**Hand-over after the site visit: sample cart for highway laboratories**

The customer is a young company that fits out unmanned concrete laboratories beside highway sites. It has two laboratories waiting and wants the first two carts working there within five months, then 20 a year.

They need a driverless cart that follows magnetic floor tape, lifts 150 mm test cubes on and off by itself, and carries a stock of them between conveyor, curing racks and compression tester.

- **Load:** three cubes (25 kg) handled at a time; twelve more (100 kg) stored on board.
- **Racks, on both sides of the aisle:** rows of three cubes, one behind the other, at 100, 300 and 500 mm from the front edge. Each row stands on two 4 mm plates with a 60 mm gap, open at the front, and a 170 by 50 mm cut-out under each cube, its short side along the row. Rows lie 600 to 1,700 mm above the floor, 300 mm apart. Conveyor end and tester table have the same pattern.
- **Way:** doors 1,000 mm wide and 2,400 mm high; parking bay 1,200 mm long. Dips in the slab reach 10 mm. Travel at 0.8 m/s.
- **Mass:** 400 kg empty at most, for the delivery van's tail lift.
- **Power:** six hours between charges. The docks give 48 V, 30 A through two contacts 100 mm apart and about 80 mm above the floor, on the cart's right as seen from the front.
- **Surroundings:** the curing room is misted all day at 20 °C. Technicians walk in the same aisles, so ISO 3691-4 applies.

They can pay for a build cost of about €40,000.

Our works is a sheet-metal and welding shop with a small machine shop. Its milling bed takes long single pieces, but not a large welded frame. There is no money for moulds or casting patterns, and one fitter builds each cart.

---

**What the cubes and racks ask for**

The farthest cube stands 500 mm inside the rack. If the rack's edge is 485 mm from the cart's centreline, the carrier must reach 985 mm to either side. It must also reach the cart's own shelves.

Three cubes weigh 25 kg, or 245 N. The hard cases are the load at full reach with empty shelves, and a fork that snags while the lift is moving.

**One fork for left, right and on-board shelves**

A fork fixed crosswise serves both aisles but can't fill shelves on the cart without a second mechanism. I put the fork on a turntable ahead of the mast and the shelves behind it. One fork then does all three jobs.

A single mast column in the middle would block the way to the shelves. Two columns, 80 by 120 by 4 mm and 650 mm apart, leave 570 mm between them.

The fork is 600 mm long. Centred on the turntable, its corners would sweep √(300² + 75²) = 309 mm, and the nearest corners of the shelf uprights lie √(100² + 225²) = 246 mm from the axis. So it sits 100 mm off centre. The short end sweeps √(200² + 75²) = 214 mm and clears the uprights by 32 mm and the shelf edges by 21 mm, while the long end swings round the front.

**Reaching 985 mm with a 600 mm fork**

The outermost crossbar rests 325 mm from the axis, so 660 mm of stroke is missing. One stage would leave its own guides. Two stages of 330 mm each keep at least 210 mm between the outermost working rollers.

At full reach, 245 N of cubes, about 70 N of top member and 55 N of middle member act on the base rollers. The moment about the front pair is about 127 N m. Over 225 mm this gives 560 N at the rear pair and about 930 N at the front pair, or 465 N a roller. The middle member carries all four roller tracks, so it is milled from 7075 and black anodised; the top member is 6061.

A rack drives the middle member. Two gears share it, so that one is always in mesh. Two 2 mm stainless ropes pull the top member at double speed. Chains would need oil above the samples.

The carrier is a 30 mm spine with three crossbars, 12 by 130 mm. It passes a 60 mm gap with 15 mm on each side and sinks through the cut-outs. The cart's shelves repeat the pattern. At 14 mm below a shelf, the bars pass 10 mm under its 4 mm plates.

**A lift that hangs from two belts**

A ball screw for 1.4 m of travel would need bellows in the mist. Toothed belts don't, and two of them, 40 mm wide, leave the middle free.

Carriage, turntable and fork come to an estimated 80 kg. With the cubes, the lift holds 105 × 9.81 = 1,030 N. A 750 W servo gives 2.39 N m × 25 × 36/22 ÷ 0.0407 m × 0.88, or 2,100 N, at 0.31 m/s.

The carriage only hangs from the belt blocks. If something below holds it up, springs draw the blocks down within 8 mm of lost motion, and switches stop the lift.

With the fork out, the sideways moment is about 270 N m. Even if the belts took none of it, each of the four rail blocks would see 270 ÷ (2 × 0.114) = 1.2 kN sideways, little for size 25.

**Turning and sliding drives**

Turntable and fork use the same 200 W servo, to keep the parts list short. At the turntable it gives 0.64 N m × 20 × 5 × 0.86 = 55 N m. About 2 kg m² brought to 45 degrees a second in half a second needs under 4 N m. At the fork it gives 600 N, against 2 × 32 kg × 1.12 m/s² = 72 N to start the load in half a second. A crossed-roller bearing carries the disc and takes the tilting moment in one unit.

**Staying upright and keeping grip**

Four casters carry the cart and two driven wheels steer it by their speeds, so it turns on the spot. A steered wheel would need another drive.

With the casters trailing inward, the tipping line is 257 mm from the centre. The extended fork and cubes tip with about 175 N m; the rest of the cart holds with 352 × 9.81 × 0.257 = 890 N m.

An empty fork that snags on its way up is worse. While it is out, the lift's pull is limited to 1,500 N, which leaves 1,500 − 785 = 715 N at the fork's tip, 803 mm beyond that line. With the fork's own weight this tips with about 620 N m, so the cart doesn't fall over, though its wheel springs can lift the far casters a little. Each front base roller then sees about 1.6 kN, and its 6 mm stud is to be tested for that.

Six wheels on a poor slab would leave the drive wheels hanging, so each sits on a sprung arm with 13 mm of droop. The spring is compressed by 54 mm at 7.3 N/mm; times the lever of 240/125, that presses the wheel down with 760 N. At a wet friction of 0.4, two wheels hold 600 N. Rolling needs about 490 × 9.81 × 0.03 = 144 N.

**Making twenty a year without moulds**

Frame, mast, shelves and carriage are laser-cut plate and sawn tube in S235, welded and powder coated. Castings would cost patterns and months. The turntable disc and most of the fork are aluminium, which keeps mass off the lift.

The mast can't be milled as one frame. Each column is therefore milled by itself after its rail strip is welded on, and the two are squared as they are bolted up. Only the right strip has a shoulder; the left rail is set by running the carriage along it.

Milling the carriage's back plates in line would take another large set-up. To hold the cost, they are bedded on the rail blocks with 1 mm of steel-filled epoxy. Only the bearing seat is milled in the welded carriage.

Gears are hobbed from C45. The guide sliders are acetal. The control box is welded from 1.2 mm stainless sheet, with a gasketed lid and a small heater against condensation.

**Leads, scanners and supply**

A cable chain beside the right column feeds the carriage. A loop of cable would manage the turntable's 186 degrees, but would flex at every turn. A slip ring in the bearing's bore takes the leads through.

The 48 V, 40 Ah battery lies low and slides out at the rear. Charging strips sit 81 mm above the floor behind a slot in the right skirt. Four safety scanners watch the way ahead, the fork's sweep with the front corners, and, from the two rear corners, the tail and both flanks. With only one at the rear, no scanner would see the last 655 mm of the right flank, and the cart could turn on the spot only anticlockwise.

**Building and servicing it**

1. Weld and coat the frame; fit casters, wheel arms, idlers and battery.
2. Bolt up columns and shelves; fit rails, top shaft, lift motor and belts.
3. Build fork and turntable on the carriage; bed it on the rail blocks and hang it on the belts.
4. Close the shell and fit the wired control box.

The wheels come off sideways through the skirt's arches. The rear cover takes its tape sensor with it, which clears the battery's path.

**Check against the brief**

- **Handling 25 kg at 985 mm, both sides:** met for drive force and tipping. The reach of 325 + 2 × 330 = 985 mm leaves no stroke to spare, so it is enough only if the tape lies at most 485 mm from the rack's edge, which the customer has yet to confirm. Sag at full reach is to be tested, as only 10 mm is free under the plates.
- **Twelve cubes, 100 kg, on board:** met, on four shelves of three. With 123 N amid its 468 mm span, a shelf beam of 30 by 30 by 1.5 mm sees about 9 N/mm², against 235.
- **Rows from 600 to 1,700 mm:** met; the carrier travels from 544 to 1,950 mm.
- **Doors:** met; about 890 mm wide over rollers and cable loops, 2,112 mm high.
- **Parking bay:** met; 1,017 mm from turntable to shelf ends.
- **Dips of 10 mm:** met, with 13 mm of droop.
- **0.8 m/s:** met, at 0.88.
- **400 kg:** estimated at about 365 kg, of which 270 are made pieces, 88 bought units and the rest screws and leads; to be weighed.
- **Six hours:** to be tested. Nine tenths of 1,920 Wh last that long at up to 288 W on average.
- **Dock:** met; strips 100 mm apart on the right.
- **Mist:** to be tested on the bought motors and plugs. Rails, rail blocks, fork rollers and turntable bearing are ordinary steel, which rusts there; they must be ordered coated or stainless.
- **ISO 3691-4:** missed, as one short belt alone still keeps the lift from falling; see below. Both flanks are watched: each rear scanner looks forward at 5 degrees to its flank. Where the scanner in the hood takes over, 643 mm ahead, that view passes 643 × tan 5° − 12 = 44 mm from the skirt, less than a leg's thickness. The cart may therefore turn on the spot either way. Beside a rack, though, at most 485 − 434 = 51 mm stay free, where the standard asks for 500 mm or a marked hazard zone; the customer must be asked for that zone. The risk must be assessed before people share the aisle.
- **Five months:** no moulds or patterns stand in the way; delivery of bought units is to be confirmed.
- **€40,000:** not costed; bought units, material and hours must be priced before release. Laser-cut weldments, the epoxy bed and the shared servo serve it.

One hazard and one trade-off remain. The lift's brake is in its motor, so the short belt to the top shaft is a single load path. Holding the loaded carriage pulls it with about 915 N, and the drive at its current limit with 2,800 N, against 4,000 N allowed. Should it break all the same, 105 kg would fall, so before release the top shaft must get a brake of its own that closes if the belt fails. It is not yet in the model: room for it has to be found, as the shaft runs close above the top plate, and how far the carriage drops before it bites has to be worked out. And the left rail has no shoulder, so its line depends on the fitter's care.

design.py (build123d, millimetres) builds the pieces and their assembly, and ends with product, the parts list, where each made piece names the folder of its shop programs. Its other words: bodies: what moves as one, the first standing still; joins: how the copies of a body hold; joints: a tree, each at 0 in the pose drawn; stops: copies that meet at the end of a range; loops: pins that close a linkage; couples: gears, screws, belts and cables; rolls: how it runs on the floor; springs: their two ends; cables: drawn only; order: each copy with the way it comes from, and how far; show: about six seconds of the product at work; along: threaded on before the wire is fixed; carries: the load of its use; yearly: how many are made in a year; spec: the ratings, loads, sizes and flows of such a product; drives: what moves each axis; tools: tool points with their payload; tolerances: datums, sizes and fits that matter, by piece. Part 1 of 5:

FILE: design.py
"""Mast-lift specimen cart: a tape-guided vehicle with a belt lift, a turntable, a two-way telescopic fork and four shelves."""

import math
from functools import cache

from build123d import *


UP, DOWN, RIGHT, LEFT, BACK, FORE = (0, 0, 1), (0, 0, -1), (1, 0, 0), (-1, 0, 0), (0, 1, 0), (0, -1, 0)
SIDES = (1, -1)  # right, left
CLEAR = {3: 3.4, 4: 4.5, 5: 5.5, 6: 6.6, 8: 9, 10: 11, 12: 13.5, 14: 15.5}  # clearance holes, ISO 273
PITCH = {3: 0.5, 4: 0.7, 5: 0.8, 6: 1, 8: 1.25, 10: 1.5, 12: 1.75, 14: 2}
CAP_HEAD = {3: 5.5, 4: 7, 5: 8.5, 6: 10, 8: 13, 10: 16, 12: 18, 14: 21}
HEX_KEY = {3: 2.5, 4: 3, 5: 4, 6: 5, 8: 6, 10: 8, 12: 10, 14: 12}
LEAD_IN, BACKLASH = 0.5, 0.12
TIGHT, SNUG = -0.02, 0.01  # reamed holes for pins and studs: pressed in, and pushed in
KEYWAY_PLAY = 0.06  # DIN 6885 sliding fit: a keyway D10 on a key h9
EDGE_BREAK = 0.3  # on cut edges that a hand, belt or cable meets; left undrawn

# Shell
HALF_W, FRONT, REAR = 405, -500, 480
NOSE_X, NOSE_Y = 280, -410  # ends of the cut front corners
SKIRT_Z, HOOD_Z, DECK_Z, SHELL_T = 27, 190, 220, 2
RAMP_Y0, RAMP_Y1 = -180, -135
ARCH_R = 104
NOTCH_X, NOTCH_Z = 103, 85
SIDE_SLOT = (-404, -176, 68, 94)
SKIRT_SCREW_X, SKIRT_SCREW_Y, SKIRT_SCREW_Z = 122, (-85, 175), 40
COVER_SCREW_X, COVER_PIN_X, COVER_PIN, COVER_PIN_SUNK = 300, 220, 4, 9  # two pins locate the cover, which carries the rear tape sensor
COVER_PIN_HOLE, COVER_PIN_SLOT = COVER_PIN + 0.3, 7  # the right pin stands in a hole, the left one in a slot

# Frame, under the shell
FLOOR_T, WALL_T, DECK_T, LUG_T = 4, 5, 10, 6
FLOOR_Z, UNDER_DECK = SKIRT_Z + FLOOR_T, DECK_Z - DECK_T
FRAME_X, DECK_FRONT, DECK_REAR = HALF_W - SHELL_T, RAMP_Y1 + 2, REAR - SHELL_T
WEB_X, WEB_END, NOSE_Z = 200, 460, 150  # the webs' outer face, their ends, their height under the hood
WING_Y, NOSE_WING_X = 296, 370
WEB_WINDOW, NOSE_WINDOW = (-240, -160, 65, 115), (-50, 50, 65, 105)
CASTER_X, CASTER_Y, CASTER_H, CASTER_PLATE_T, CASTER_HOLES = 285, 385, 105, 8, (70, 50)
CASTER_D, CASTER_TRAIL = 75, 28
CABLE_SLOT, SLOT_R, TRIM_T = (360, 395, 196, 284), 15, 1
TAPE_SENSOR, TAPE_Z, TAPE_HOLE_X, TAPE_PLUG, TAPE_BRACKET_T = (196, 17, 38), 49, 85, (-55, 6), 4
TAPE_Y = (FRONT + 3 + TAPE_SENSOR[1], REAR - 3 - TAPE_SENSOR[1])  # the sensors' backs
TAPE_FOOT = (60, 24)
BATTERY, BATTERY_Y, EAR_T, EAR_H, EAR_HOLES, BATTERY_LUG_T = (340, 270, 140), 270, 3, 100, ((183, 25), (183, 80)), 8  # it slides out to the rear
BATTERY_REAR = BATTERY_Y + BATTERY[1] / 2
PLUG_X, PLUG_L, PLUG_Z, HANDLE = (110, 160), 35, (104, 137), (120, 60, 10)  # the battery's plug and folding handle, on its rear face
READER_Y, READER_HOLE_X = -350, 50
CHARGE_X, CHARGE_Y, CHARGE_Z, CHARGE_HOLE = 377, -288, 81, 105

# Four safety scanners
SCANNER_D, SCANNER_BODY, SCANNER_H, SCANNER_OPTIC, SCAN_PLANE, SCANNER_HOLE_R = 80, 46, 80, (68, 58), 60, 25  # heights are from the base
NOSE_SCANNER_Y, NOSE_PLANE = -444, 77  # it hangs in the nose, and looks ahead through the notch, over the tape sensor
SCANNER_PLATE_Z, SCANNER_PLATE_T = NOSE_PLANE + SCAN_PLANE, 5
HOOD_SCANNER_Y = -228  # only its optic stands over the hood; it watches the room that carriage and fork sweep
REAR_SCANNER, REAR_SCANNER_TURN = (12 - HALF_W, REAR - 12), -135  # it hangs in the open rear left corner, and looks along the tail and the left flank; its mirror image does so at the right
CORNER_CUT, VIEW_SLOT = (64, UNDER_DECK - SCANNER_H - 6), (180, UNDER_DECK - SCAN_PLANE - 18, UNDER_DECK - SCAN_PLANE + 18)

# Drive wheels
AXLE_Y, WHEEL_D, RIM_D, WHEEL_X, WHEEL_W, WHEEL_WEB = 37, 180, 150, 400, 50, 20
AXLE_Z = WHEEL_D / 2
WHEEL_PCD, WHEEL_SPIGOT, WHEEL_RATIO = 50, 32, 32
PIVOT_Y, PIVOT_Z, PIVOT_D, PIVOT_LUG_T, PIVOT_LUG_X = -88, 75, 20, 8, (270, 346)  # inner faces of the lugs
BOSS_D, BOSS_L, BUSH_D, BUSH_FLANGE = 36, 72, 23, 1.5
SWING_X, SWING_T, SWING = 338, 12, (-6, 3)  # outer face; degrees, which give the wheel 13 of droop
HUB_PILOT, HUB_PCD, HUB_FLANGE_T, HUB_BOX_L = 90, 104, 8, 93
SPRING_X, SPRING_Y, SEAT_Z, SEAT_T, TAIL_Y = 304, 152, 120, 8, 175
SPRING_D, SPRING_WIRE, SPRING_COILS, SPRING_FREE, SPRING_FITTED = 40, 4.5, 11, 144, UNDER_DECK - SEAT_Z
SPRING_SLOT, SPIGOT_T = (11.5, 21), 4
SIDE_ROLLER_X, SIDE_ROLLER_Y, SIDE_ROLLER_D = 402, (-40, 455), 64
ROLLER_BOLTS = ((352, 440), (352, 464))

# Mast
RAIL_X, COLUMN_W, COLUMN_D, COLUMN_WALL, COLUMN_FRONT = 325, 80, 120, 4, -122
COLUMN_OUT, COLUMN_IN, COLUMN_BACK = RAIL_X + COLUMN_W / 2, RAIL_X - COLUMN_W / 2, COLUMN_FRONT + COLUMN_D
FOOT_T, TOP_T, TOP_Z = 12, 12, 2008
FOOT_Z, UNDER_TOP = DECK_Z + FOOT_T, TOP_Z - TOP_T
FOOT_ROW, FOOT_REAR = COLUMN_BACK + 17, COLUMN_BACK + 32  # the rear row's washers lie 7 clear of the column, beside its weld
FOOT_BOLTS = ((384, -110), (384, -84), *[(x, FOOT_ROW) for x in (384, 350, 320, 290)])
COLUMN_Y, CAP_T, CAP_BEVEL, CAP_BOLTS = COLUMN_FRONT + COLUMN_D / 2, 12, 3.5, (36, 44, 0, 20)  # the top plate is bolted to a cap that is welded flush into each column
RAIL_W, RAIL_H, RAIL_PITCH, RAIL_TOP_HOLE, RAIL_HOLES, RAIL_END = 23, 22, 60, 1976, 29, 25  # size 25 profile rail
RAIL_STRIP, SEAT_H, SHOULDER = (30, 10), 6, (5, 3)  # a bar welded on each column and milled there; only the right one has a shoulder, and the left rail is set parallel to it
RAIL_SEAT = COLUMN_FRONT - SEAT_H
RAIL_Z = [RAIL_TOP_HOLE - k * RAIL_PITCH for k in range(RAIL_HOLES)]
BLOCK_W, BLOCK_H, BLOCK_L, BLOCK_CAP, BLOCK_SEAL, BLOCK_WIPER, BLOCK_HOLES, BLOCK_Z = 48, 40, 80, 8, 2, 6, (35, 50), (494, 380)
POST, POST_WALL, POST_X, POST_Y, POST_FOOT_T, POST_BOLT_X = 40, 1.5, 120, (-50, 458), 6, 162
SHELF_Z, LEAF_T, BEAM = [833 + 270 * k for k in range(4)], 4, 30
GUSSET, GUSSET_Y = (30, 24, 3), (-20, 122, 322)  # on the beam; a fourth stands on the rear upright
LEAF_IN, LEAF_OUT, LEAF_Y, LEAF_NOTCH_X, LEAF_NOTCH_W, LEAF_NOTCH_Y = 29, 116, (-62, 512), 86, 52, 22
TROUGH_Y, TROUGH_X, TROUGH_Z, TROUGH_T = -65, 433, (400, 1957), 2
TROUGH_WINDOWS, TROUGH_SCREW_Y, TROUGH_SCREW_Z = ((1507, 1908), (1100, 1404)), -22, (450, 940, 1455, 1930)
BUNDLE_X, BUNDLE_LOOP, BUNDLE_TIE_Z = 383, (35, 22), 678  # a tie holds the chain's cables to the trough
FLAG_LAP, FLAG_T, FLAG_H, FLAG_Z, FLAG_X = 13, 10, 24, (524, 1860), (-385, -400)  # the home flag is too short for the limit switch to see
BUFFER_X, BUFFER_Y, BUFFER_D, BUFFER_H, UPPER_BUFFER = 50, -96, 25, 20, (16, -87.5)
TOP_RELIEF = (90, 130, 9)  # the top plate's edge stands back from the cubes as they turn

# Lift drive: HTD 8M belts
BELT_PITCH, BELT_W, BELT_BACK, BELT_TOOTH, BELT_X = 8, 40, 2.3, 3.2, 241
LIFT_TEETH, SHAFT_TEETH, MOTOR_TEETH, LIFT_RATIO = 32, 36, 22, 25
PAD_T, PILLOW_H, PILLOW_X, PILLOW_HOLES = 10, 43, 174, 66  # tapped-base pillow block PA206, M14
SHAFT_Y, SHAFT_Z = -66, TOP_Z + PAD_T + PILLOW_H
INSERT_L, INSERT_S, PILLOW_SLOT = 38.1, 15.9, 20  # insert UC206: its width, and from its short face to its balls; the bolts' slots run along the shaft
SHAFT_D, JOURNAL_D, SHAFT_SHOULDER, SHAFT_END, PULLEY_W = 35, 30, PILLOW_X - INSERT_S, 262.5, 44
PULLEY_HUB = BELT_X - PULLEY_W / 2 - SHAFT_SHOULDER - INSERT_L
INPUT_X, INPUT_HUB, MOTOR_Y = -104, 16, 157.3  # a carbon-cord belt of 680, good for 4000 N; it pulls 1870 N at the rated lift and 2800 N at the drive's limit
MOUNT_X, MOUNT_T, MOUNT_W, MOUNT_BASE_T, MOUNT_BASE_L, MOUNT_BOLT_X, MOUNT_BOLT_Y = -62, 12, 150, 10, 76, (-45, 2), 62
JACK_LUG, JACK_LUG_Y, BELT_JACK_Z, BELT_JACK_L = (24, 26, 12), 56, 14, 45  # a locked jack screw tensions that belt, and keeps the motor from slipping
IDLER_Z, IDLER_AXLE_D, IDLER_SEAT_D, IDLER_BEARING_W, IDLER_SPAN = 155, 17, 35, 10, 42
AXLE_PAD_D, AXLE_PAD_T = 80, 8  # stiffens the web

# Carriage
PLATE_Z, PLATE_T = 328, 12
UNDER_PLATE = PLATE_Z - PLATE_T
PLATE_FRONT, PLATE_NOSE_X, PLATE_CORNER_Y, PLATE_REAR, PLATE_REAR_X = -445, 198, -285, -110, 280
CABLE_HOLE_X, CABLE_HOLE_Y, CABLE_HOLE_D = 277, -312, 60
BED_T = 1  # the carriage is bedded on its four blocks with steel-filled epoxy, which takes up the error of its welds
BACK_Y, BACK_T, BACK_TOP = RAIL_SEAT - BLOCK_H - BED_T, 10, 536
BACK_FRONT = BACK_Y - BACK_T
BELT_PLATE_Y, BELT_PLATE_T, BELT_PLATE_TOP, TENSION_SCREW_Z, RIB_T = -125, 10, 467, 422, 8
TENSION_H, TENSION_TOP, TENSION_X, TENSION_Y = 140, 479, 14, BELT_PLATE_Y + 7.5
LOST_MOTION, TENSION_SLOT_TOP, SHOULDER_BOLT = 8, 444, (8, 12, 11)  # the carriage only hangs on the blocks, which can sink so far in their slots; shoulder screw ISO 7379
SHOULDER_SHIM = (8.1, 14, 1)  # DIN 988, under that screw's head; it leaves the rolled and coated belt plate 1 of play
HANGER_D, HANGER_WIRE, HANGER_COILS, HANGER_FREE, HANGER_FITTED, HANGER_COLLAR = 16.5, 2.5, 12, 63, 42, 4  # a spring of 250 N on each draw screw
SLACK_X, SLACK_GAP = 212, LOST_MOTION + 0.5  # a switch under each block opens when that has sunk 4.5
CLAMP_W, CLAMP_H, CLAMP_TOP, CLAMP_HOLE_X, CLAMP_PLATE_T = 70, 50, 580, 28, 14
LOWER_CLAMP_TOP, CLAMP_SUNK = CLAMP_TOP - 13 * BELT_PITCH, 3  # the belt's lower end is clamped to the tension block
GUIDE_H, GUIDE_T, GUIDE_HOLE, GUIDE_SLOT, GUIDE_SLOT_Y = 142, 12, 10, 32, LOWER_CLAMP_TOP - CLAMP_TOP - 14  # a plate behind both clamps keeps the tension screws from bending
LIFT_RANGE = (-10, UNDER_TOP - BUFFER_H - CLAMP_TOP)
PAN_Z, PAN_T, PAN_REAR, PAN_SCREW_Y = 288, 1.5, -186, (-268, -215)
BRACKET_X, BRACKET_Z, BRACKET_T, BRACKET_HOLE = 438, (293, 534), 3, (390, 516)
ARM_Z, ARM_T, ARM_SWITCH = 362, 5, (382, -279)
FLAG_Y, SWITCH_GAP = COLUMN_FRONT - FLAG_T, 2  # each switch is set by its nuts to half its range
LIFT_SWITCHES = ((-379, FLAG_Z[0]), (-394, FLAG_Z[1] - FLAG_H / 2 - LIFT_RANGE[1] + 6))  # home, and the limit, which is on for the last 6 of the travel
EYE_X, CLIP_X, CLIP_Y = 130, (33, 70, 112), PLATE_FRONT + 11
TIE, TIE_X, TIE_LOOP = (3.6, 1.2), (-161, -11), (14, 18)
PAN_HOLE, PAN_HOLE_D = (-CLIP_X[0], CLIP_Y + 4), 12
SENSOR_HUB, SENSOR_HUB_AT, SENSOR_HUB_HOLE = (144, 30, 18), (72, -410), 62

# Cable chain, 16 x 50 inside
LINK, LINK_W, LINK_H, LINKS, CHAIN_X = 33, 62, 24, 36, 401
END_PADS = (3, 12)  # under the fixed and the moving end
CHAIN_FIXED = (TROUGH_Y - END_PADS[0] - LINK_H / 2, 1066)  # its first and last pin
CHAIN_MOVING = (BACK_FRONT + BRACKET_T + END_PADS[1] + LINK_H / 2, 424)
CHAIN_LEAN, CHAIN_TAIL, LINK_BEND = 11, 14, (-0.9, 48)  # the front run leans, and straightens over its last links; their stops keep the loop from falling forward
END_HOLES = ((-16, 40), (16, 40), (0, 50))

# Turntable
TURN_Y, TURN_RANGE, DISC_D, DISC_T, DISC_Z, DISC_SKIRT_Z, DISC_SKIRT_T = -295, (-3, 183), 420, 12, 388, 333, 2
UNDER_DISC = DISC_Z - DISC_T
RING_ID, RING_OD, RING_H, RING_PCD, RING_BOLTS = 90, 210, 25, (112, 187), 12  # crossed-roller ring RU148
RING_Z, RING_SEAT_D, PLATE_HOLE_D = PLATE_Z - 5, RING_OD + 0.1, 160  # its seat is milled in the welded carriage
RING_TOP, HUB_BORE, HUB_SPIGOT, HUB_NOSE = RING_Z + RING_H, 70, 80, 5
SLIP_D, SLIP_Z, SLIP_FLANGE, SLIP_PCD, STATOR_D = 66, (293, 322, 366), (88, 4), 80, 60  # a slip ring takes all leads through the bearing
TETHER_R, TETHER_W, TETHER_T, TETHER_HOLE = (38, 88), 26, 1, 7
TURN_MODULE, FIXED_TEETH, TURN_TEETH, TURN_RATIO, TURN_FACE, TURN_ANGLE = 2, 125, 25, 20, 20, -62
TURN_CENTRES = TURN_MODULE * (FIXED_TEETH + TURN_TEETH) / 2
TURN_MOTOR = (TURN_CENTRES * math.cos(math.radians(TURN_ANGLE)), TURN_CENTRES * math.sin(math.radians(TURN_ANGLE)))
PINION_Z, PINION_HUB_D = RING_TOP - 2, 28
JACK_BLOCK, JACK_Y, JACK_X, JACK_FIX = (68, 12, 20), -171, 10, 27
STOP_R, STOP_D, STOP_H, STOP_ANGLE, STOP_SLEEVE_D = 190, 16, 30, 165, 24
GUARD_R, GUARD_T, GUARD_LAP = 200, 2, 15  # closes the gears off where the disc overhangs

# Fork, about its own centre line
FORK_X, FORK_L, FORK_STROKE = -100, 600, 330  # the stroke of each of the two stages
BASE_GAP, BASE_T, BASE_TOP, FORK_FOOT_H = 20, 10, 491, 20
BASE_OUT, BASE_SHEET, FOOT_BAR = BASE_GAP / 2 + BASE_T, 12, 25  # plates and foot are faced from thicker stock, as their stack sets the fork's side play
FORK_FOOT_BOLTS, FORK_TIE_BOLTS, FOOT_NOTCH = (-85, -40, 240, 268), (-240, -125, 80, 212), (40, 10)
BASE_PIN, BASE_PIN_U, ARCH = 6, 254, (88, 124, 26)  # two pins bring both rows of rollers into one plane; the arch passes the slip ring's plugs
TRACK_Z, ROLLER_D, ROLLER_W, TRACK_W, TRACK_DEPTH = 484, 16, 11, 16.1, 11.2
ROLLER_STUD, MOUTH_L, MOUTH_FLARE, MOUTH_DEPTH, MOUTH_R = 6, 10, 1, 16, 5  # the tracks flare where the rollers come back in
BASE_ROLLERS, BASE_SLIDERS, TOP_ROLLERS, TOP_SLIDERS = (60, 170, 285), (115, 228), (76, 96, 158, 267, 287), (127, 212)
SLIDER, SLIDER_HOLES, SLIDER_NOSE = (36, 15, 12), 20, 1.5
MIDDLE_W, MIDDLE_Z, MIDDLE_WEB = 120, (468, 502), 8
CHANNEL_W = 2 * BASE_OUT + 2
TOP_W, TOP_MEMBER_Z, TOP_WEB, TOP_CHEEK = 150, (465, 512), 8, 14
SPINE_W, SPINE_H, SPINE_BOLTS = 30, 42, (-255, -65, 65, 255)
BAR, BAR_L, BAR_PITCH, BAR_MID = 12, 130, 200, -25
BAR_U = [BAR_MID + k * BAR_PITCH for k in (-1, 0, 1)]
CARRIER_Z = TOP_MEMBER_Z[1] + SPINE_H
FORK_MODULE, FORK_GEAR_TEETH, FORK_TEETH, FORK_RATIO, FORK_FACE = 1.5, 44, 24, 20, 19.6
RACK_Z, RACK_W, RACK_BOLTS, GEAR_PIN = 478, 16, (-270, -160, -55, 55, 160, 270), 12
TRAIN_ANGLE = 28.96  # at this slope both gears mesh with the pinion and with the rack
FORK_GEAR_Z = RACK_Z - FORK_MODULE * FORK_GEAR_TEETH / 2
FORK_CENTRES = FORK_MODULE * (FORK_GEAR_TEETH + FORK_TEETH) / 2
FORK_GEAR_U = FORK_CENTRES * math.cos(math.radians(TRAIN_ANGLE))
FORK_PINION_Z = FORK_GEAR_Z - FORK_CENTRES * math.sin(math.radians(TRAIN_ANGLE))
LANE, LANE_W, LANE_DEPTH, SHEAVE_U, SHEAVE_Z, SHEAVE_D, SHEAVE_W, SHEAVE_PIN = 40.5, 8, 6.5, 276, 481, 36, 7.4, 6
SHEAVE_SLOT, LUG_U, LUG_V = FORK_L / 2 - SHEAVE_U + SHEAVE_D / 2 + 7, 245, 54
ANCHOR, ANCHOR_Z, STOP_PAD, STOP_COLLAR = (30, 39, 20), 457, (8, 12, 18), (10, 1)  # stop and rope anchor on the base
CATCH_U, CATCH_V, CATCH_GROOVE, CATCH_STROKE = 280, 14, (12, 4.5), FORK_STROKE + 5  # two screw heads catch the top member if a rope breaks
ROPE_D, SWAGE_L, STUD_L, STUD_OUT, END_L = 2, 10, 50, 20, 8  # M4 studs are swaged to both ends of a rope
ANCHOR_U = FORK_STROKE - LUG_U + STOP_COLLAR[0] / 2 + STOP_PAD[0] + ANCHOR[0] / 2
TOP_ANCHOR, TOP_ANCHOR_U, TOP_ANCHOR_HOLES = (30, 7, 8), 150, (-10, -2)
SWITCH_U, SWITCH_V, SWITCH_Z = (-10, 180), (-68, -LUG_V), 428  # under the centre flag, and under the middle member's lip
SWITCH_BRACKET_W, SWITCH_GUSSET = 50, (48, 22, 2)
CENTRE_FLAG, CENTRE_FLAG_Z, CENTRE_FLAG_HOLE = (30, 15, 2), (461, 487), (9, 480)
SET_DOWN = 14  # the carrier sinks so far below a shelf: its bars pass 10 under the leaves, and all that hangs from it 12 over the cubes below

# Servos and gearboxes: frame, pilot, hole circle, screw, shaft
FRAME_60, FRAME_80 = (60, 50, 70, 4, 14), (80, 70, 90, 5, 19)
FACE_60, FACE_80 = (40, 52, 5, 14), (80, 100, 6, 22)  # a gearbox's output face: pilot, hole circle, screw, shaft
FLANGE_60 = (50, 70, 5, 14)  # the same for a square flange, whose screws go in from above
NOSE_60, NOSE_80 = (3, 5, 35), (18, 20, 56)  # how far pilot, shoulder and shaft stand out from the face
BOX_SPACER, SPACER_SPIGOT = (63, 6), (30, 5)  # keeps the fork gearbox's shaft clear of the front base
SERVO_L = {200: 95, 400: 145, 750: 165}  # by watts
FLANGE_T, TURN_BOX_L, LIFT_BOX_L, ELBOW, ELBOW_L = 8, 97, 92, 72, 55

# Control box
BOX_X, BOX_Y, BOX_Z, BOX_T, LID_Z, LID_LIP, LID_GAP = 350, (26, 412), (241, 675), 1.2, 680, 20, 1
BOX_MID = sum(BOX_Y) / 2
BOX_FEET = [(s * 250, y) for s in SIDES for y in (60, 374)]
GLAND_Y, GLAND_Z, GLAND_D = (130, 180, 230, 280, 330), (555, 505, 455), 16
STOP_BUTTON, ANTENNA = (150, 628), (388, 618)
BUTTON_D, ISOLATOR = 22, (66, 70, 70)
LEFT_WALL = {"Stop button": STOP_BUTTON, "Reset button": (210, 628), "Release key": (270, 628), "Charge socket": (150, 540), "Isolator": (240, 540)}
LATCH_Y, MOUNT_H = 332, 20
BOX_RIM, BOX_RIM_T, GASKET_T = 12, 3, 6  # the latches squeeze the gasket by a good third
PANEL_Z, PANEL_T = BOX_Z[0] + BOX_T + 9, 5
BOARD, BOARD_AT, BOARD_HOLES, PILLAR_H, HEADER_H = (190, 80, 1.6), (12, 335), [(u, v) for u in (-90, 0, 90) for v in (-35, 35)], 10, 7
BOARD_PLUGS = {"supply": (-74, -30), **{f"brake {k + 1}": (u, -30) for k, u in enumerate((-46, -16, 14, 44, 74))},
               "key": (-76, 30), "controller": (-36, 30), "safety": (19, 30), "sensors": (59, 30)}
UNITS = {  # size and places on the panel
    "Servo drive": ((34, 110, 140), [(x, 125) for x in (-90, -30, 30, 90, 150)]),
    "Controller": ((130, 90, 80), [(-160, 300)]),
    "Safety relay": ((45, 95, 110), [(-195, 125)]),
    "Converter": ((40, 110, 100), [(-140, 125)]),
    "Contactor": ((50, 50, 70), [(215, 250), (140, 238)]),
    "Precharge": ((30, 60, 40), [(215, 335)]),
    "Tilt switch": ((30, 40, 20), [(-240, 200)]),
    "Main fuse": ((26, 60, 30), [(290, 250)]),
    "Branch fuses": ((50, 90, 35), [(270, 135)]),
    "Control fuse": ((18, 60, 50), [(20, 238)]),
    "Minus bar": ((36, 60, 40), [(70, 238)]),
    "Radio": ((60, 70, 28), [(150, 330)]),
    "Heater": ((50, 70, 50), [(-290, 220)]),
}


# ---------------------------------------------------------------- features and placing

def both(spots):
    """The spots, and their mirror images across the second axis."""
    return [(s * u, v) for s in SIDES for u, v in spots]


def corners(w, h, u=0, v=0):
    return [(u + a * w / 2, v + b * h / 2) for a in SIDES for b in SIDES]


def polar(r, angle, u=0, v=0):
    return (u + r * math.cos(math.radians(angle)), v + r * math.sin(math.radians(angle)))


def circle_of(d, count, start=0, u=0, v=0):
    return [polar(d / 2, start + 360 * k / count, u, v) for k in range(count)]


def outline(*points, mode=Mode.ADD):
    turn = sum(a[0] * b[1] - a[1] * b[0] for a, b in zip(points, points[1:] + points[:1]))
    Polygon(*(points if turn > 0 else points[::-1]), align=None, mode=mode)


def symmetric(*half, mode=Mode.ADD):
    outline(*half, *[(-u, v) for u, v in reversed(half)], mode=mode)


def patch(u0, u1, v0, v1, r=0, mode=Mode.ADD):
    with Locations(((u0 + u1) / 2, (v0 + v1) / 2)):
        if r:
            RectangleRounded(abs(u1 - u0), abs(v1 - v0), r, mode=mode)
        else:
            Rectangle(abs(u1 - u0), abs(v1 - v0), mode=mode)


def window(u0, u1, v0, v1, r=0):
    patch(u0, u1, v0, v1, r, Mode.SUBTRACT)


def holes(d, spots):
    with Locations(*spots):
        Circle(d / 2, mode=Mode.SUBTRACT)


def slots(width, length, spots, angle=0):
    with Locations(*spots):
        SlotOverall(length, width, rotation=angle, mode=Mode.SUBTRACT)


def block(x0, x1, y0, y1, z0, z1, mode=Mode.ADD):
    with Locations(((x0 + x1) / 2, (y0 + y1) / 2, (z0 + z1) / 2)):
        Box(abs(x1 - x0), abs(y1 - y0), abs(z1 - z0), mode=mode)


def at(x, y, z, way=UP, spin=0):
    """A place whose z points along way; lying down, its y points up."""
    side = (1, 0, 0) if way[2] else Vector(UP).cross(Vector(way))
    return Plane((x, y, z), x_dir=side, z_dir=way).location * Rot(0, 0, spin)


def boss(d, length, *places, mode=Mode.ADD):
    """Round features that run from each place along its z."""
    with Locations(*places):
        Cylinder(d / 2, length, align=(Align.CENTER, Align.CENTER, Align.MIN), mode=mode)


def bore(d, depth, *places):
    boss(d, depth, *places, mode=Mode.SUBTRACT)


def countersunk(m, depth, *places):
    """Holes for ISO 10642 screws; each place's z points out of the face."""
    with Locations(*places):
        CounterSinkHole(CLEAR[m] / 2, 1.12 * m + 0.05, depth, 90)


def turned(*points, mode=Mode.ADD):
    """Revolves the half section (radius, z) about z."""
    revolve(Face(Wire.make_polygon([(r, 0, z) for r, z in points])), Axis.Z, mode=mode)


def sleeve(inner, outer, length, z=0, edge=0):
    a, b, top = inner / 2, outer / 2, z + length
    if edge:
        turned((a + edge, z), (b - edge, z), (b, z + edge), (b, top - edge), (b - edge, top), (a + edge, top), (a, top - edge), (a, z + edge))
    else:
        turned((a, z), (b, z), (b, top), (a, top))


def strip(points, t, plane=Plane.XY):
    """The section of a bent sheet whose outer corners are the points; it lies to their left, with an inside radius of t."""
    points = [Vector(p) for p in points]
    lefts = [Vector(UP).cross(b - a).normalized() for a, b in zip(points, points[1:])]
    inner = [p + (a + b) * (t / (1 + a.dot(b))) for p, a, b in zip(points, lefts[:1] + lefts, lefts + lefts[-1:])]
    face = Face(Wire.make_polygon(points + inner[::-1]))
    for spots, r in ((points[1:-1], 2 * t), (inner[1:-1], t)):
        face = face.fillet_2d(r, [v for v in face.vertices() if any((Vector(v) - p).length < 1e-6 for p in spots)])
    return plane * face


def flange(a, b, height, t, z=0):
    """A flange that stands up from the edge a to b of a sheet lying on z, which is to the edge's left; its outside is 2 t beyond the edge."""
    a, b = Vector(*a, z), Vector(*b, z)
    along = (b - a).normalized()
    section = strip([(-t, 0), (2 * t, 0), (2 * t, height)], t, Plane(a, x_dir=along.cross(Vector(UP)), z_dir=-along))
    extrude(section, amount=(b - a).length, dir=along)


def gear_outline(module, teeth):
    """Involute teeth of 20 degrees, one of them on +x."""
    pitch, pressure = module * teeth / 2, math.radians(20)
    base, tip, root = pitch * math.cos(pressure), pitch + module, pitch - 1.25 * module
    involute = lambda a: math.tan(a) - a
    half = lambda r: math.degrees((math.pi * module - BACKLASH) / (4 * pitch) + involute(pressure) - involute(math.acos(min(base / r, 1))))
    low, edges = max(base, root), []
    for k in range(teeth):
        mid, step = 360 * k / teeth, 360 / teeth
        rise, fall = ([polar(r, mid + s * half(r)) for r in (low, (low + tip) / 2, tip)] for s in (-1, 1))
        edges += [Edge.make_three_point_arc(*rise), Edge.make_line(rise[2], fall[2]), Edge.make_three_point_arc(*fall[::-1])]
        gap = [fall[0], *([polar(root, mid + half(low)), polar(root, mid + step - half(low))] if low > root else []), polar(low, mid + step - half(low))]
        edges += [Edge.make_line(p, q) for p, q in zip(gap, gap[1:])]
    return Face(Wire(edges))


def key_size(shaft):
    """DIN 6885: width, height and depth in the shaft."""
    return (5, 5, 3) if shaft <= 17 else (6, 6, 3.5) if shaft <= 22 else (8, 7, 4) if shaft <= 30 else (10, 8, 5)


def keyed_bore(d, z0, z1, play=0):
    w, h, sunk = key_size(d)
    bore(d, z1 - z0, Pos(0, 0, z0))
    block(0, d / 2 + h - sunk + 0.3, -(w + play) / 2, (w + play) / 2, z0, z1, Mode.SUBTRACT)


def keyed_shaft(d, z0, z1, key_from, key_to):
    """A bought unit's shaft with the key that it comes with."""
    w, h, sunk = key_size(d)
    boss(d - 0.02, z1 - z0, Pos(0, 0, z0))
    block(0, d / 2 + h - sunk, -w / 2 + 0.02, w / 2 - 0.02, key_from, key_to)


def across_x(x, t, side=1):
    """A plate drawn in (y, z), from x inward by t, on that side."""
    return Plane.YZ.offset(x - t if side > 0 else -x).location


def across_y(y, t, side=1):
    """A plate drawn in (x, z), from y rearward by t; the left one is turned round."""
    return at(0, y + t, 0, FORE) if side > 0 else at(0, y, 0, BACK)


def level(z, t, side=1):
    """A plate drawn in (x, y), from z upward by t; the left one is turned over."""
    return Pos(0, 0, z) if side > 0 else Pos(0, 0, z + t) * Rot(0, 180, 0)


def pitch_r(teeth):
    return teeth * BELT_PITCH / (2 * math.pi)


def crest_r(teeth):
    return pitch_r(teeth) - 0.69


def swung(y, z, angle):
    """Where a point of a swing arm lies when the arm has turned."""
    reach, slope = math.hypot(y - PIVOT_Y, z - PIVOT_Z), math.degrees(math.atan2(z - PIVOT_Z, y - PIVOT_Y))
    return polar(reach, slope + angle, PIVOT_Y, PIVOT_Z)


def chain_shape(lift):
    """The heading of each link of the cable chain, and its pins: up the trough, over the loop, and down to the carriage."""
    lean, length, tail = math.radians(CHAIN_LEAN), LINKS * LINK, CHAIN_TAIL * LINK
    rear, radius = 130 + lift / 2, 100 - lift / 30

    def laid(rear, radius):
        heading = lambda s: math.pi / 2 + min(max(s - rear, 0) / radius, math.pi + lean) - lean * max(s - length + tail, 0) / tail
        headings = [math.degrees(sum(heading((k + (j + 0.5) / 8) * LINK) for j in range(8)) / 8) for k in range(LINKS)]
        pins = [CHAIN_FIXED]
        for h in headings:
            pins.append(polar(LINK, h, *pins[-1]))
        return headings, pins

    for _ in range(20):
        y, z = laid(rear, radius)[1][-1]
        wider = (y - CHAIN_MOVING[0]) / 2.3
        radius, rear = radius + wider, rear + (CHAIN_MOVING[1] + lift - z) / 2 - 1.55 * wider
    return laid(rear, radius)


def link_bends(lift):
    headings = chain_shape(lift)[0]
    return [b - a for a, b in zip([90] + headings, headings)]


# ---------------------------------------------------------------- frame and shell

def scanner_outline(gap=0, mode=Mode.ADD):
    """A scanner seen along its axis; it looks toward -y."""
    r = SCANNER_D / 2 + gap
    Circle(r, mode=mode)
    patch(-r, r, 0, r, mode=mode)


def scanner_holes(u=0, v=0, turn=0):
    return [polar(SCANNER_HOLE_R, turn + 90 + s * 45, u, v) for s in SIDES]


def make_floor_plate():
    with BuildPart() as p:
        with BuildSketch():
            symmetric((NOSE_X - 1, FRONT + 3), (FRAME_X - 0.5, NOSE_Y + 2), (FRAME_X - 0.5, DECK_REAR - 0.5))
            window(-NOTCH_X, NOTCH_X, FRONT, TAPE_Y[0] + 1)
            window(-NOTCH_X, NOTCH_X, TAPE_Y[1] - 1, REAR)
            for s in SIDES:
                window(s * 215, s * 360, PIVOT_Y - 34, TAIL_Y + 12, 10)
                window(s * 300, s * HALF_W, AXLE_Y - 100, AXLE_Y + 100)
                window(s * 220, s * 355, -275, -150, 15)
                window(s * 220, s * 380, 205, 275, 15)
            window(-170, 170, -110, 115, 20)
            window(-135, 135, 185, 355, 20)
            window(-150, 150, -260, -160, 20)
            window(-36, 36, READER_Y - 36, READER_Y + 36, 6)
            holes(156, corners(2 * CASTER_X, 2 * CASTER_Y))
            holes(4, both([(TAPE_FOOT[0], TAPE_Y[0] + TAPE_FOOT[1]), (READER_HOLE_X, READER_Y)]))
        extrude(amount=FLOOR_T)
    return p.part


def make_web():
    with BuildPart() as p:
        with BuildSketch():
            outline((-WEB_END, FLOOR_Z), (WEB_END, FLOOR_Z), (WEB_END, UNDER_DECK), (DECK_FRONT, UNDER_DECK), (RAMP_Y0 - 40, NOSE_Z), (-WEB_END, NOSE_Z))
            window(AXLE_Y - 48, AXLE_Y + 48, AXLE_Z - 50, AXLE_Z + 75, 15)
            window(190, 280, 110, 198, 15)
            window(320, 445, 135, 190, 15)
            window(*WEB_WINDOW, 20)
            holes(CLEAR[10], [(SHAFT_Y, IDLER_Z)])
        extrude(amount=WALL_T)
    return p.part


def make_axle_pad():
    with BuildPart() as p:
        with BuildSketch():
            Circle(AXLE_PAD_D / 2)
            holes(CLEAR[10], [(0, 0)])
        extrude(amount=AXLE_PAD_T)
    return p.part


def make_battery_lug():
    with BuildPart() as p:
        with BuildSketch():
            patch(BATTERY[0] / 2 + 2, WEB_X - WALL_T, 0, EAR_H)
            holes(6, EAR_HOLES)
        extrude(amount=BATTERY_LUG_T)
    return p.part


def make_cross_wall():
    with BuildPart() as p:
        with BuildSketch():
            patch(-WEB_X + WALL_T, WEB_X - WALL_T, FLOOR_Z, UNDER_DECK)
            window(-150, 150, 70, 170, 20)
        extrude(amount=WALL_T)
    return p.part


def make_wing():
    with BuildPart() as p:
        with BuildSketch():
            patch(WEB_X, FRAME_X - 5, FLOOR_Z, UNDER_DECK)
            window(290, 370, 135, 190, 15)
        extrude(amount=WALL_T)
    return p.part


def make_nose_wing():
    with BuildPart() as p:
        with BuildSketch():
            outline((WEB_X, FLOOR_Z), (NOSE_WING_X, FLOOR_Z), (NOSE_WING_X, CASTER_H + 20), (WEB_X, NOSE_Z))
        extrude(amount=WALL_T)
    return p.part


def make_nose_wall():
    """It ties the two nose wings together, so that the front casters can't twist the webs."""
    with BuildPart() as p:
        with BuildSketch():
            patch(-WEB_X + WALL_T, WEB_X - WALL_T, FLOOR_Z, SCANNER_PLATE_Z)
            window(*NOSE_WINDOW, 15)
        extrude(amount=WALL_T)
    return p.part


def make_scanner_plate():
    r = SCANNER_D / 2
    with BuildPart() as p:
        with BuildSketch():
            patch(-r, r, NOSE_SCANNER_Y - r, HOOD_SCANNER_Y + r, 8)
            holes(CLEAR[5], scanner_holes(0, NOSE_SCANNER_Y) + scanner_holes(0, HOOD_SCANNER_Y))
        extrude(amount=SCANNER_PLATE_T)
    return p.part


def make_caster_plate():
    with BuildPart() as p:
        with BuildSketch():
            outline((WEB_X, WING_Y), (NOSE_WING_X - 20, WING_Y), (NOSE_WING_X - 35, CASTER_Y + 42), (WEB_X, WEB_END - 15))
            holes(8, corners(*CASTER_HOLES, CASTER_X, CASTER_Y))
        extrude(amount=CASTER_PLATE_T)
    return p.part


def make_deck():
    with BuildPart() as p:
        with BuildSketch():
            patch(-FRAME_X + 0.5, FRAME_X - 0.5, DECK_FRONT, DECK_REAR)
            window(-180, 180, 35, 405, 25)
            for s in SIDES:
                window(s * (BELT_X - 24), s * (BELT_X + 24), SHAFT_Y - 48, SHAFT_Y + 48, 6)
                window(s * 220, s * 335, 190, 275, 15)
            window(*CABLE_SLOT, SLOT_R)
            holes(10, both([*FOOT_BOLTS, (SPRING_X, SPRING_Y)]))
            holes(8, both([(POST_BOLT_X, y) for y in POST_Y] + list(ROLLER_BOLTS)) + BOX_FEET)
        extrude(amount=DECK_T)
        countersunk(5, DECK_T, *[Pos(*spot, DECK_T) for spot in both(scanner_holes(*REAR_SCANNER, REAR_SCANNER_TURN))])
        bore(5, 14, *[at(s * COVER_SCREW_X, DECK_REAR, DECK_T / 2, FORE) for s in SIDES])
        bore(COVER_PIN + TIGHT, COVER_PIN_SUNK + 3, *[at(s * COVER_PIN_X, DECK_REAR, DECK_T / 2, FORE) for s in SIDES])
    return p.part


def make_pivot_lug():
    with BuildPart() as p:
        with BuildSketch():
            patch(DECK_FRONT + WALL_T, PIVOT_Y, PIVOT_Z - 22, PIVOT_Z + 22)
            with Locations((PIVOT_Y, PIVOT_Z)):
                Circle(22)
            holes(PIVOT_D, [(PIVOT_Y, PIVOT_Z)])
        extrude(amount=PIVOT_LUG_T)
    return p.part


def make_skirt_lug():
    with BuildPart() as p:
        with BuildSketch():
            patch(-12, 12, FLOOR_Z - SKIRT_SCREW_Z, 10)
            holes(5, [(0, 0)])
        extrude(amount=LUG_T)
    return p.part


def make_charge_wall():
    with BuildPart() as p:
        with BuildSketch():
            patch(-CHARGE_HOLE - 10, CHARGE_HOLE + 10, FLOOR_Z - CHARGE_Z, 19)
            holes(5, both([(CHARGE_HOLE, 0)]))
            holes(20, both([(50, 0)]))
        extrude(amount=WALL_T)
    return p.part


def make_buffer_post():
    height = UNDER_PLATE + LIFT_RANGE[0] - BUFFER_H - DECK_Z
    with BuildPart() as p:
        boss(BUFFER_D, height, Pos())
        bore(8, 20, at(0, 0, height, DOWN))
    return p.part


def make_skirt():
    with BuildPart() as p:
        plan = [(-HALF_W, REAR), (-HALF_W, NOSE_Y), (-NOSE_X, FRONT), (NOSE_X, FRONT), (HALF_W, NOSE_Y), (HALF_W, REAR)]
        extrude(strip(plan, SHELL_T, Plane.XY.offset(SKIRT_Z)), amount=DECK_Z - SKIRT_Z, dir=UP)
        with BuildSketch(Plane.YZ):
            outline((FRONT - 1, HOOD_Z), (RAMP_Y0, HOOD_Z), (RAMP_Y1, DECK_Z), (FRONT - 1, DECK_Z))
            patch(AXLE_Y - ARCH_R, AXLE_Y + ARCH_R, 0, AXLE_Z - 4)
            with Locations((AXLE_Y, AXLE_Z - 4)):
                Circle(ARCH_R)
        extrude(amount=HALF_W + 1, both=True, mode=Mode.SUBTRACT)
        block(-NOTCH_X, NOTCH_X, FRONT, FRONT + SHELL_T, SKIRT_Z, NOTCH_Z, Mode.SUBTRACT)
        block(FRAME_X, HALF_W, *SIDE_SLOT, Mode.SUBTRACT)
        for s in SIDES:
            block(s * FRAME_X, s * HALF_W, REAR - CORNER_CUT[0], REAR, CORNER_CUT[1], DECK_Z, Mode.SUBTRACT)
            block(s * FRAME_X, s * HALF_W, REAR - VIEW_SLOT[0], REAR, *VIEW_SLOT[1:], Mode.SUBTRACT)
        bore(CLEAR[5], SHELL_T, *[at(s * SKIRT_SCREW_X, FRONT, SKIRT_SCREW_Z, BACK) for s in SIDES])
        bore(CLEAR[5], SHELL_T, *[at(s * FRAME_X, y, SKIRT_SCREW_Z, (s, 0, 0)) for s in SIDES for y in SKIRT_SCREW_Y])
    return p.part


def make_hood():
    with BuildPart() as p:
        section = strip([(FRONT, HOOD_Z - SHELL_T), (RAMP_Y0 + 0.6, HOOD_Z - SHELL_T), (RAMP_Y1 + 1.1, DECK_Z - 1.7)], SHELL_T, Plane.YZ)
        extrude(section, amount=HALF_W, both=True)
        with BuildSketch() as plan:
            symmetric((NOSE_X - 0.7, FRONT + SHELL_T), (FRAME_X, NOSE_Y + 1.1), (FRAME_X, 0))
            fillet(plan.vertices().filter_by_position(Axis.Y, FRONT, NOSE_Y + 5), 3)
        extrude(amount=DECK_Z + 1, mode=Mode.INTERSECT)
        with BuildSketch():
            with Locations((0, HOOD_SCANNER_Y)):
                scanner_outline(1.5)
        extrude(amount=HOOD_Z, mode=Mode.SUBTRACT)
    return p.part


def make_rear_cover():
    with BuildPart() as p:
        with BuildSketch():
            patch(-FRAME_X + 0.5, FRAME_X - 0.5, SKIRT_Z, DECK_Z)
            window(-NOTCH_X, NOTCH_X, 0, NOTCH_Z)
            for s in SIDES:
                window(s * HALF_W, s * (HALF_W - CORNER_CUT[0]), CORNER_CUT[1], DECK_Z)
                window(s * HALF_W, s * (HALF_W - VIEW_SLOT[0]), *VIEW_SLOT[1:], 6)
            holes(CLEAR[5], both([(COVER_SCREW_X, SKIRT_SCREW_Z), (COVER_SCREW_X, DECK_Z - DECK_T / 2)]))
            holes(COVER_PIN_HOLE, [(COVER_PIN_X, DECK_Z - DECK_T / 2)])
            slots(COVER_PIN_HOLE, COVER_PIN_SLOT, [(-COVER_PIN_X, DECK_Z - DECK_T / 2)])
        extrude(amount=SHELL_T)
    return p.part


def tape_seat(y, z, side):
    """The holes for a tape sensor's screws and plug, in an upright leg that starts at y; the rear sensor is turned round."""
    bore(4, TAPE_BRACKET_T, *[at(s * TAPE_HOLE_X, y, z, BACK) for s in SIDES])
    bore(14, TAPE_BRACKET_T, at(side * TAPE_PLUG[0], y, z + TAPE_PLUG[1], BACK))


def make_tape_bracket():
    rise = TAPE_Z - FLOOR_Z
    with BuildPart() as p:
        extrude(strip([(0, rise + TAPE_SENSOR[2] / 2 - 2), (0, 0), (36, 0)], TAPE_BRACKET_T, Plane.YZ), amount=TAPE_HOLE_X + 10, both=True)
        bore(CLEAR[4], TAPE_BRACKET_T, *[Pos(s * TAPE_FOOT[0], TAPE_FOOT[1]) for s in SIDES])
        tape_seat(0, rise, 1)
    return p.part


def make_cover_bracket():
    """It is welded to the rear cover, so that the sensor comes away with it and clears the battery's path."""
    t, top = TAPE_BRACKET_T, NOTCH_Z + 10 - TAPE_Z
    with BuildPart() as p:
        extrude(strip([(DECK_REAR - TAPE_Y[1], top), (-t, top), (-t, -14)], t, Plane.YZ), amount=TAPE_HOLE_X + 10, both=True)
        tape_seat(-t, 0, -1)
    return p.part


def make_roller_bracket():
    with BuildPart() as p:
        with BuildSketch():
            patch(ROLLER_BOLTS[0][0] - 13, SIDE_ROLLER_X + 14, ROLLER_BOLTS[0][1] - 12, ROLLER_BOLTS[1][1] + 12, 10)
            holes(CLEAR[8], ROLLER_BOLTS)
            holes(10, [(SIDE_ROLLER_X, SIDE_ROLLER_Y[1])])
        extrude(amount=FOOT_T)
    return p.part


# ---------------------------------------------------------------- drive wheels

def make_swing_plate():
    horn = swung(TAIL_Y, UNDER_DECK, -SWING[1])  # meets the deck at the top of the travel
    with BuildPart() as p:
        with BuildSketch():
            outline((PIVOT_Y, PIVOT_Z - 30), (AXLE_Y, AXLE_Z - 45), (TAIL_Y, SEAT_Z - 25), horn, (horn[0] - 18, horn[1]), (SPRING_Y - 15, SEAT_Z + 25), (AXLE_Y, AXLE_Z + 50),
                (PIVOT_Y, PIVOT_Z + 30))
            with Locations((PIVOT_Y, PIVOT_Z)):
                Circle(30)
            with Locations((AXLE_Y, AXLE_Z)):
                Circle(HUB_PCD / 2 + 10)
            holes(BOSS_D + 0.3, [(PIVOT_Y, PIVOT_Z)])
            holes(HUB_PILOT, [(AXLE_Y, AXLE_Z)])
            holes(6, circle_of(HUB_PCD, 6, 0, AXLE_Y, AXLE_Z))
        extrude(amount=SWING_T)
    return p.part

def make_pivot_boss():
    with BuildPart() as p:
        sleeve(BUSH_D, BOSS_D, BOSS_L, edge=LEAD_IN)
    return p.part


def make_spring_seat():
    reach = SPRING_D / 2 + 3
    with BuildPart() as p:
        with BuildSketch():
            patch(SPRING_X - reach, SWING_X - SWING_T, SPRING_Y - reach, SPRING_Y + reach)
            slots(*SPRING_SLOT, [(SPRING_X, SPRING_Y)], 90)
        extrude(amount=SEAT_T)
    return p.part


def make_spring_spigot():
    with BuildPart() as p:
        with BuildSketch():
            Circle(SPRING_D / 2 - SPRING_WIRE - 0.5)
            slots(*SPRING_SLOT, [(0, 0)], 90)
        extrude(amount=SPIGOT_T)
    return p.part


def make_pivot_pin():
    length, r = PIVOT_LUG_X[1] - PIVOT_LUG_X[0] + 2 * PIVOT_LUG_T, PIVOT_D / 2 - 0.025
    with BuildPart() as p:
        turned((0, 0), (r - 1, 0), (r, 1), (r, length), (14, length), (14, length + 4.5), (13.5, length + 5), (0, length + 5))
        bore(8, 22, Pos())
    return p.part


def make_end_washer():
    with BuildPart() as p:
        with BuildSketch():
            Circle(20)
            holes(CLEAR[8], [(0, 0)])
        extrude(amount=4)
    return p.part


def make_spring():
    with BuildPart() as p:
        sleeve(SPRING_D - 2 * SPRING_WIRE, SPRING_D, SPRING_FITTED)
    return p.part


def make_wheel_hub():
    r, a, web = RIM_D / 2, WHEEL_SPIGOT / 2, WHEEL_W - WHEEL_WEB
    with BuildPart() as p:
        turned((r - 8, 0), (r - 1, 0), (r, 1), (r, WHEEL_W - 1), (r - 1, WHEEL_W), (a, WHEEL_W), (a, web + LEAD_IN), (a + LEAD_IN, web), (r - 8, web))
        with Locations(*[(u, v, WHEEL_W) for u, v in circle_of(WHEEL_PCD, 6)]):
            CounterBoreHole(CLEAR[6] / 2, 5.5, 7)
    return p.part


# ---------------------------------------------------------------- mast and shelves

def make_column():
    with BuildPart() as p:
        with BuildSketch():
            RectangleRounded(COLUMN_W, COLUMN_D, 1.5 * COLUMN_WALL)
            RectangleRounded(COLUMN_W - 2 * COLUMN_WALL, COLUMN_D - 2 * COLUMN_WALL, COLUMN_WALL / 2, mode=Mode.SUBTRACT)
        extrude(amount=UNDER_TOP - FOOT_Z)
        bore(6, COLUMN_WALL, *[at(0, -COLUMN_D / 2, z - FOOT_Z, BACK) for z in RAIL_Z])
    return p.part


def make_trough_column():
    with BuildPart() as p:
        add(make_column())
        bore(4, COLUMN_WALL, *[at(COLUMN_W / 2, TROUGH_SCREW_Y - COLUMN_Y, z - FOOT_Z, LEFT) for z in TROUGH_SCREW_Z])
    return p.part


def make_column_cap():
    """It lies against the tube's rear wall, with play at the other three; its weld fills the bevel, and is dressed flush."""
    x, y, play = COLUMN_W / 2 - COLUMN_WALL, COLUMN_D / 2 - COLUMN_WALL, 0.5
    with BuildPart() as p:
        with BuildSketch():
            patch(play - x, x - play, play - y, y, COLUMN_WALL)
            holes(8, corners(*CAP_BOLTS))
        extrude(amount=CAP_T)
        chamfer(p.faces().sort_by(Axis.Z)[-1].outer_wire().edges(), CAP_BEVEL)
    return p.part


def rail_seat(ledge):
    """It runs along y, which is the height above the floor, as the rail does."""
    w = RAIL_STRIP[0]
    edge = -RAIL_W / 2 - ledge if ledge else -w / 2
    with BuildPart() as p:
        with BuildSketch(Plane.XZ.offset(-UNDER_TOP)):
            patch(edge, edge + w, -SEAT_H, 0)
            if ledge:
                patch(edge, edge + ledge, 0, SHOULDER[1])
        extrude(amount=UNDER_TOP - RAIL_Z[-1] + RAIL_END)
        bore(6, SEAT_H, *[at(0, z, 0, DOWN) for z in RAIL_Z])
    return p.part


def make_rail_strip():
    return rail_seat(SHOULDER[0])


def make_left_rail_strip():
    return rail_seat(0)


def make_column_foot():
    roller = (SIDE_ROLLER_X, SIDE_ROLLER_Y[0])
    with BuildPart() as p:
        with BuildSketch():
            patch(COLUMN_IN - 10, FRAME_X - 4, COLUMN_FRONT - 8, FOOT_REAR, 4)
            with Locations(roller):
                Circle(15)
            holes(CLEAR[10], FOOT_BOLTS)
            holes(10, [roller])
            holes(50, [(RAIL_X, COLUMN_Y)])
        extrude(amount=FOOT_T)
    return p.part


UPPER_BUFFERS = both([(BELT_X + s * UPPER_BUFFER[0], UPPER_BUFFER[1]) for s in SIDES])
TOP_BOLTS = both([(RAIL_X + u, COLUMN_Y + v) for u, v in corners(*CAP_BOLTS)])


def make_top_plate():
    tail, run = POST_X + POST / 2, crest_r(LIFT_TEETH)
    with BuildPart() as p:
        with BuildSketch() as plan:
            symmetric((COLUMN_OUT, COLUMN_FRONT), (COLUMN_OUT, COLUMN_BACK), (tail, COLUMN_BACK), (tail, POST_Y[1] + POST / 2))
            fillet(plan.vertices(), 1.5 * COLUMN_WALL)
            symmetric((TOP_RELIEF[1], COLUMN_FRONT), (TOP_RELIEF[0], COLUMN_FRONT + TOP_RELIEF[2]), mode=Mode.SUBTRACT)
            holes(8, UPPER_BUFFERS)
            slots(12, BELT_W + 14, both([(BELT_X, SHAFT_Y + s * run) for s in SIDES]))
            holes(11, TOP_BOLTS)  # room to square the columns
            slots(CLEAR[14], PILLOW_SLOT, both([(PILLOW_X, SHAFT_Y + s * PILLOW_HOLES / 2) for s in SIDES]))
            slots(CLEAR[8], 20, [(x, MOTOR_Y + s * MOUNT_BOLT_Y) for x in MOUNT_BOLT_X for s in SIDES], 90)
        extrude(amount=TOP_T)
    return p.part


def square_tube(side, length):
    with BuildPart() as p:
        with BuildSketch():
            RectangleRounded(side, side, 2 * POST_WALL)
            RectangleRounded(side - 2 * POST_WALL, side - 2 * POST_WALL, POST_WALL, mode=Mode.SUBTRACT)
        extrude(amount=length)
    return p.part


def make_upright():
    return square_tube(POST, UNDER_TOP - DECK_Z - POST_FOOT_T)


def make_shelf_beam():
    return square_tube(BEAM, POST_Y[1] - POST_Y[0] - POST)


def make_upright_foot():
    with BuildPart() as p:
        with BuildSketch():
            patch(POST_X - POST / 2 - 6, POST_BOLT_X + 14, -POST / 2, POST / 2, 2)
            holes(CLEAR[8], [(POST_BOLT_X, 0)])
            holes(10, [(POST_X, 0)])
        extrude(amount=POST_FOOT_T)
    return p.part


def make_shelf_leaf():
    with BuildPart() as p:
        with BuildSketch():
            patch(LEAF_IN, POST_X - POST / 2, *LEAF_Y, 2)
            patch(LEAF_IN + 5, LEAF_OUT, POST_Y[0] + POST / 2 + 5, POST_Y[1] - POST / 2 - 5)
            for k in range(3):
                y = LEAF_NOTCH_Y + k * BAR_PITCH
                window(0, LEAF_NOTCH_X, y - LEAF_NOTCH_W / 2, y + LEAF_NOTCH_W / 2, 4)
        extrude(amount=LEAF_T)
    return p.part


def make_trough():
    with BuildPart() as p:
        plan = [(COLUMN_OUT, TROUGH_SCREW_Y + 10), (COLUMN_OUT, TROUGH_Y), (TROUGH_X, TROUGH_Y), (TROUGH_X, TROUGH_Y + 16)]
        extrude(strip(plan, TROUGH_T, Plane.XY.offset(TROUGH_Z[0])), amount=TROUGH_Z[1] - TROUGH_Z[0], dir=UP)
        for z0, z1 in TROUGH_WINDOWS:
            block(COLUMN_OUT, COLUMN_OUT + 20, TROUGH_Y, TROUGH_Y + 14, z0, z1, Mode.SUBTRACT)
        bore(CLEAR[4], TROUGH_T, *[at(COLUMN_OUT, TROUGH_SCREW_Y, z, RIGHT) for z in TROUGH_SCREW_Z])
        bore(CLEAR[4], TROUGH_T, *[at(CHAIN_X + u, TROUGH_Y, CHAIN_FIXED[1] - v, BACK) for u, v in END_HOLES])
        bore(5, TROUGH_T, *[at(x, TROUGH_Y, BUNDLE_TIE_Z, BACK) for x in (BUNDLE_X - TIE[1] / 2, BUNDLE_X + BUNDLE_LOOP[0] + TIE[1] / 2)])
    return p.part


def lift_flag(end):
    with BuildPart() as p:
        with BuildSketch():
            patch(end, FLAG_LAP - COLUMN_OUT, -FLAG_H / 2, FLAG_H / 2, 3)
        extrude(amount=FLAG_T)
    return p.part


def make_home_flag():
    return lift_flag(FLAG_X[0])


def make_limit_flag():
    return lift_flag(FLAG_X[1])


# ---------------------------------------------------------------- lift drive

SHAFT_KEYS = [(JOURNAL_D, s * (BELT_X - 6), 40) for s in SIDES] + [(SHAFT_D, INPUT_X + 4, 40)]  # shaft, middle, length


def make_top_shaft():
    a, b = JOURNAL_D / 2 - 0.01, SHAFT_D / 2
    half = [(b, SHAFT_SHOULDER - 1), (b - 1, SHAFT_SHOULDER), (a, SHAFT_SHOULDER), (a, SHAFT_END - 1), (a - 1, SHAFT_END), (0, SHAFT_END)]
    with BuildPart() as p:
        turned(*[(r, -z) for r, z in reversed(half)], *half)
        for d, z, length in SHAFT_KEYS:
            w, _, sunk = key_size(d)
            with BuildSketch(Plane.YZ.offset(d / 2 - sunk)):
                with Locations((0, z)):
                    SlotOverall(length, w, rotation=90)
            extrude(amount=sunk, mode=Mode.SUBTRACT)
        bore(8, 22, at(0, 0, SHAFT_END, DOWN), at(0, 0, -SHAFT_END))
    return p.part


def make_bearing_pad():
    with BuildPart() as p:
        with BuildSketch():
            RectangleRounded(50, 104, 3)
            holes(CLEAR[14], [(0, s * PILLOW_HOLES / 2) for s in SIDES])
        extrude(amount=PAD_T)
    return p.part


def make_motor_plate():
    pilot, pcd, screw, _ = FACE_80
    with BuildPart() as p:
        with BuildSketch():
            symmetric((MOUNT_W / 2, TOP_Z - SHAFT_Z), (MOUNT_W / 2, -10), (52, pilot / 2 + 10))
            holes(pilot, [(0, 0)])
            holes(CLEAR[screw], circle_of(pcd, 4, 45))
        extrude(amount=MOUNT_T)
    return p.part


def make_motor_base():
    with BuildPart() as p:
        with BuildSketch():
            patch(MOUNT_X, MOUNT_X + MOUNT_BASE_L, -MOUNT_W / 2, MOUNT_W / 2)
            holes(8, [(x, s * MOUNT_BOLT_Y) for x in MOUNT_BOLT_X for s in SIDES])
        extrude(amount=MOUNT_BASE_T)
    return p.part


def make_jack_lug():
    w, h, t = JACK_LUG
    with BuildPart() as p:
        with BuildSketch():
            patch(-w / 2, w / 2, 0, h)
            holes(8, [(0, BELT_JACK_Z)])
        extrude(amount=t)
    return p.part


def rib(reach, height, t=RIB_T):
    """A gusset with its square corner at the origin, relieved there for the weld."""
    with BuildPart() as p:
        with BuildSketch():
            outline((6, 0), (reach, 0), (reach, 6), (6, height), (0, height), (0, 6))
        extrude(amount=t)
    return p.part


def make_leaf_gusset():
    return rib(*GUSSET)


def make_small_rib():
    return rib(58, 72)


def make_large_rib():
    return rib(70, 150)


def make_idler_axle():
    shoulder, r = BELT_X - IDLER_SPAN / 2 - WEB_X, IDLER_AXLE_D / 2
    end = shoulder + IDLER_SPAN - 0.3
    with BuildPart() as p:
        turned((0, 0), (14.5, 0), (15, 0.5), (15, shoulder - 4), (10.5, shoulder - 4), (10.5, shoulder), (r, shoulder), (r, end - 1), (r - 1, end), (0, end))
        bore(10, 22, Pos())
        bore(8, 22, at(0, 0, end, DOWN))
    return p.part


def make_idler_spacer():
    with BuildPart() as p:
        sleeve(IDLER_AXLE_D + 0.5, 22, IDLER_SPAN - 2 * IDLER_BEARING_W)
    return p.part


# ---------------------------------------------------------------- carriage

STOP_SPAN = 2 * math.degrees(math.asin((STOP_D + STOP_SLEEVE_D) / 4 / STOP_R))
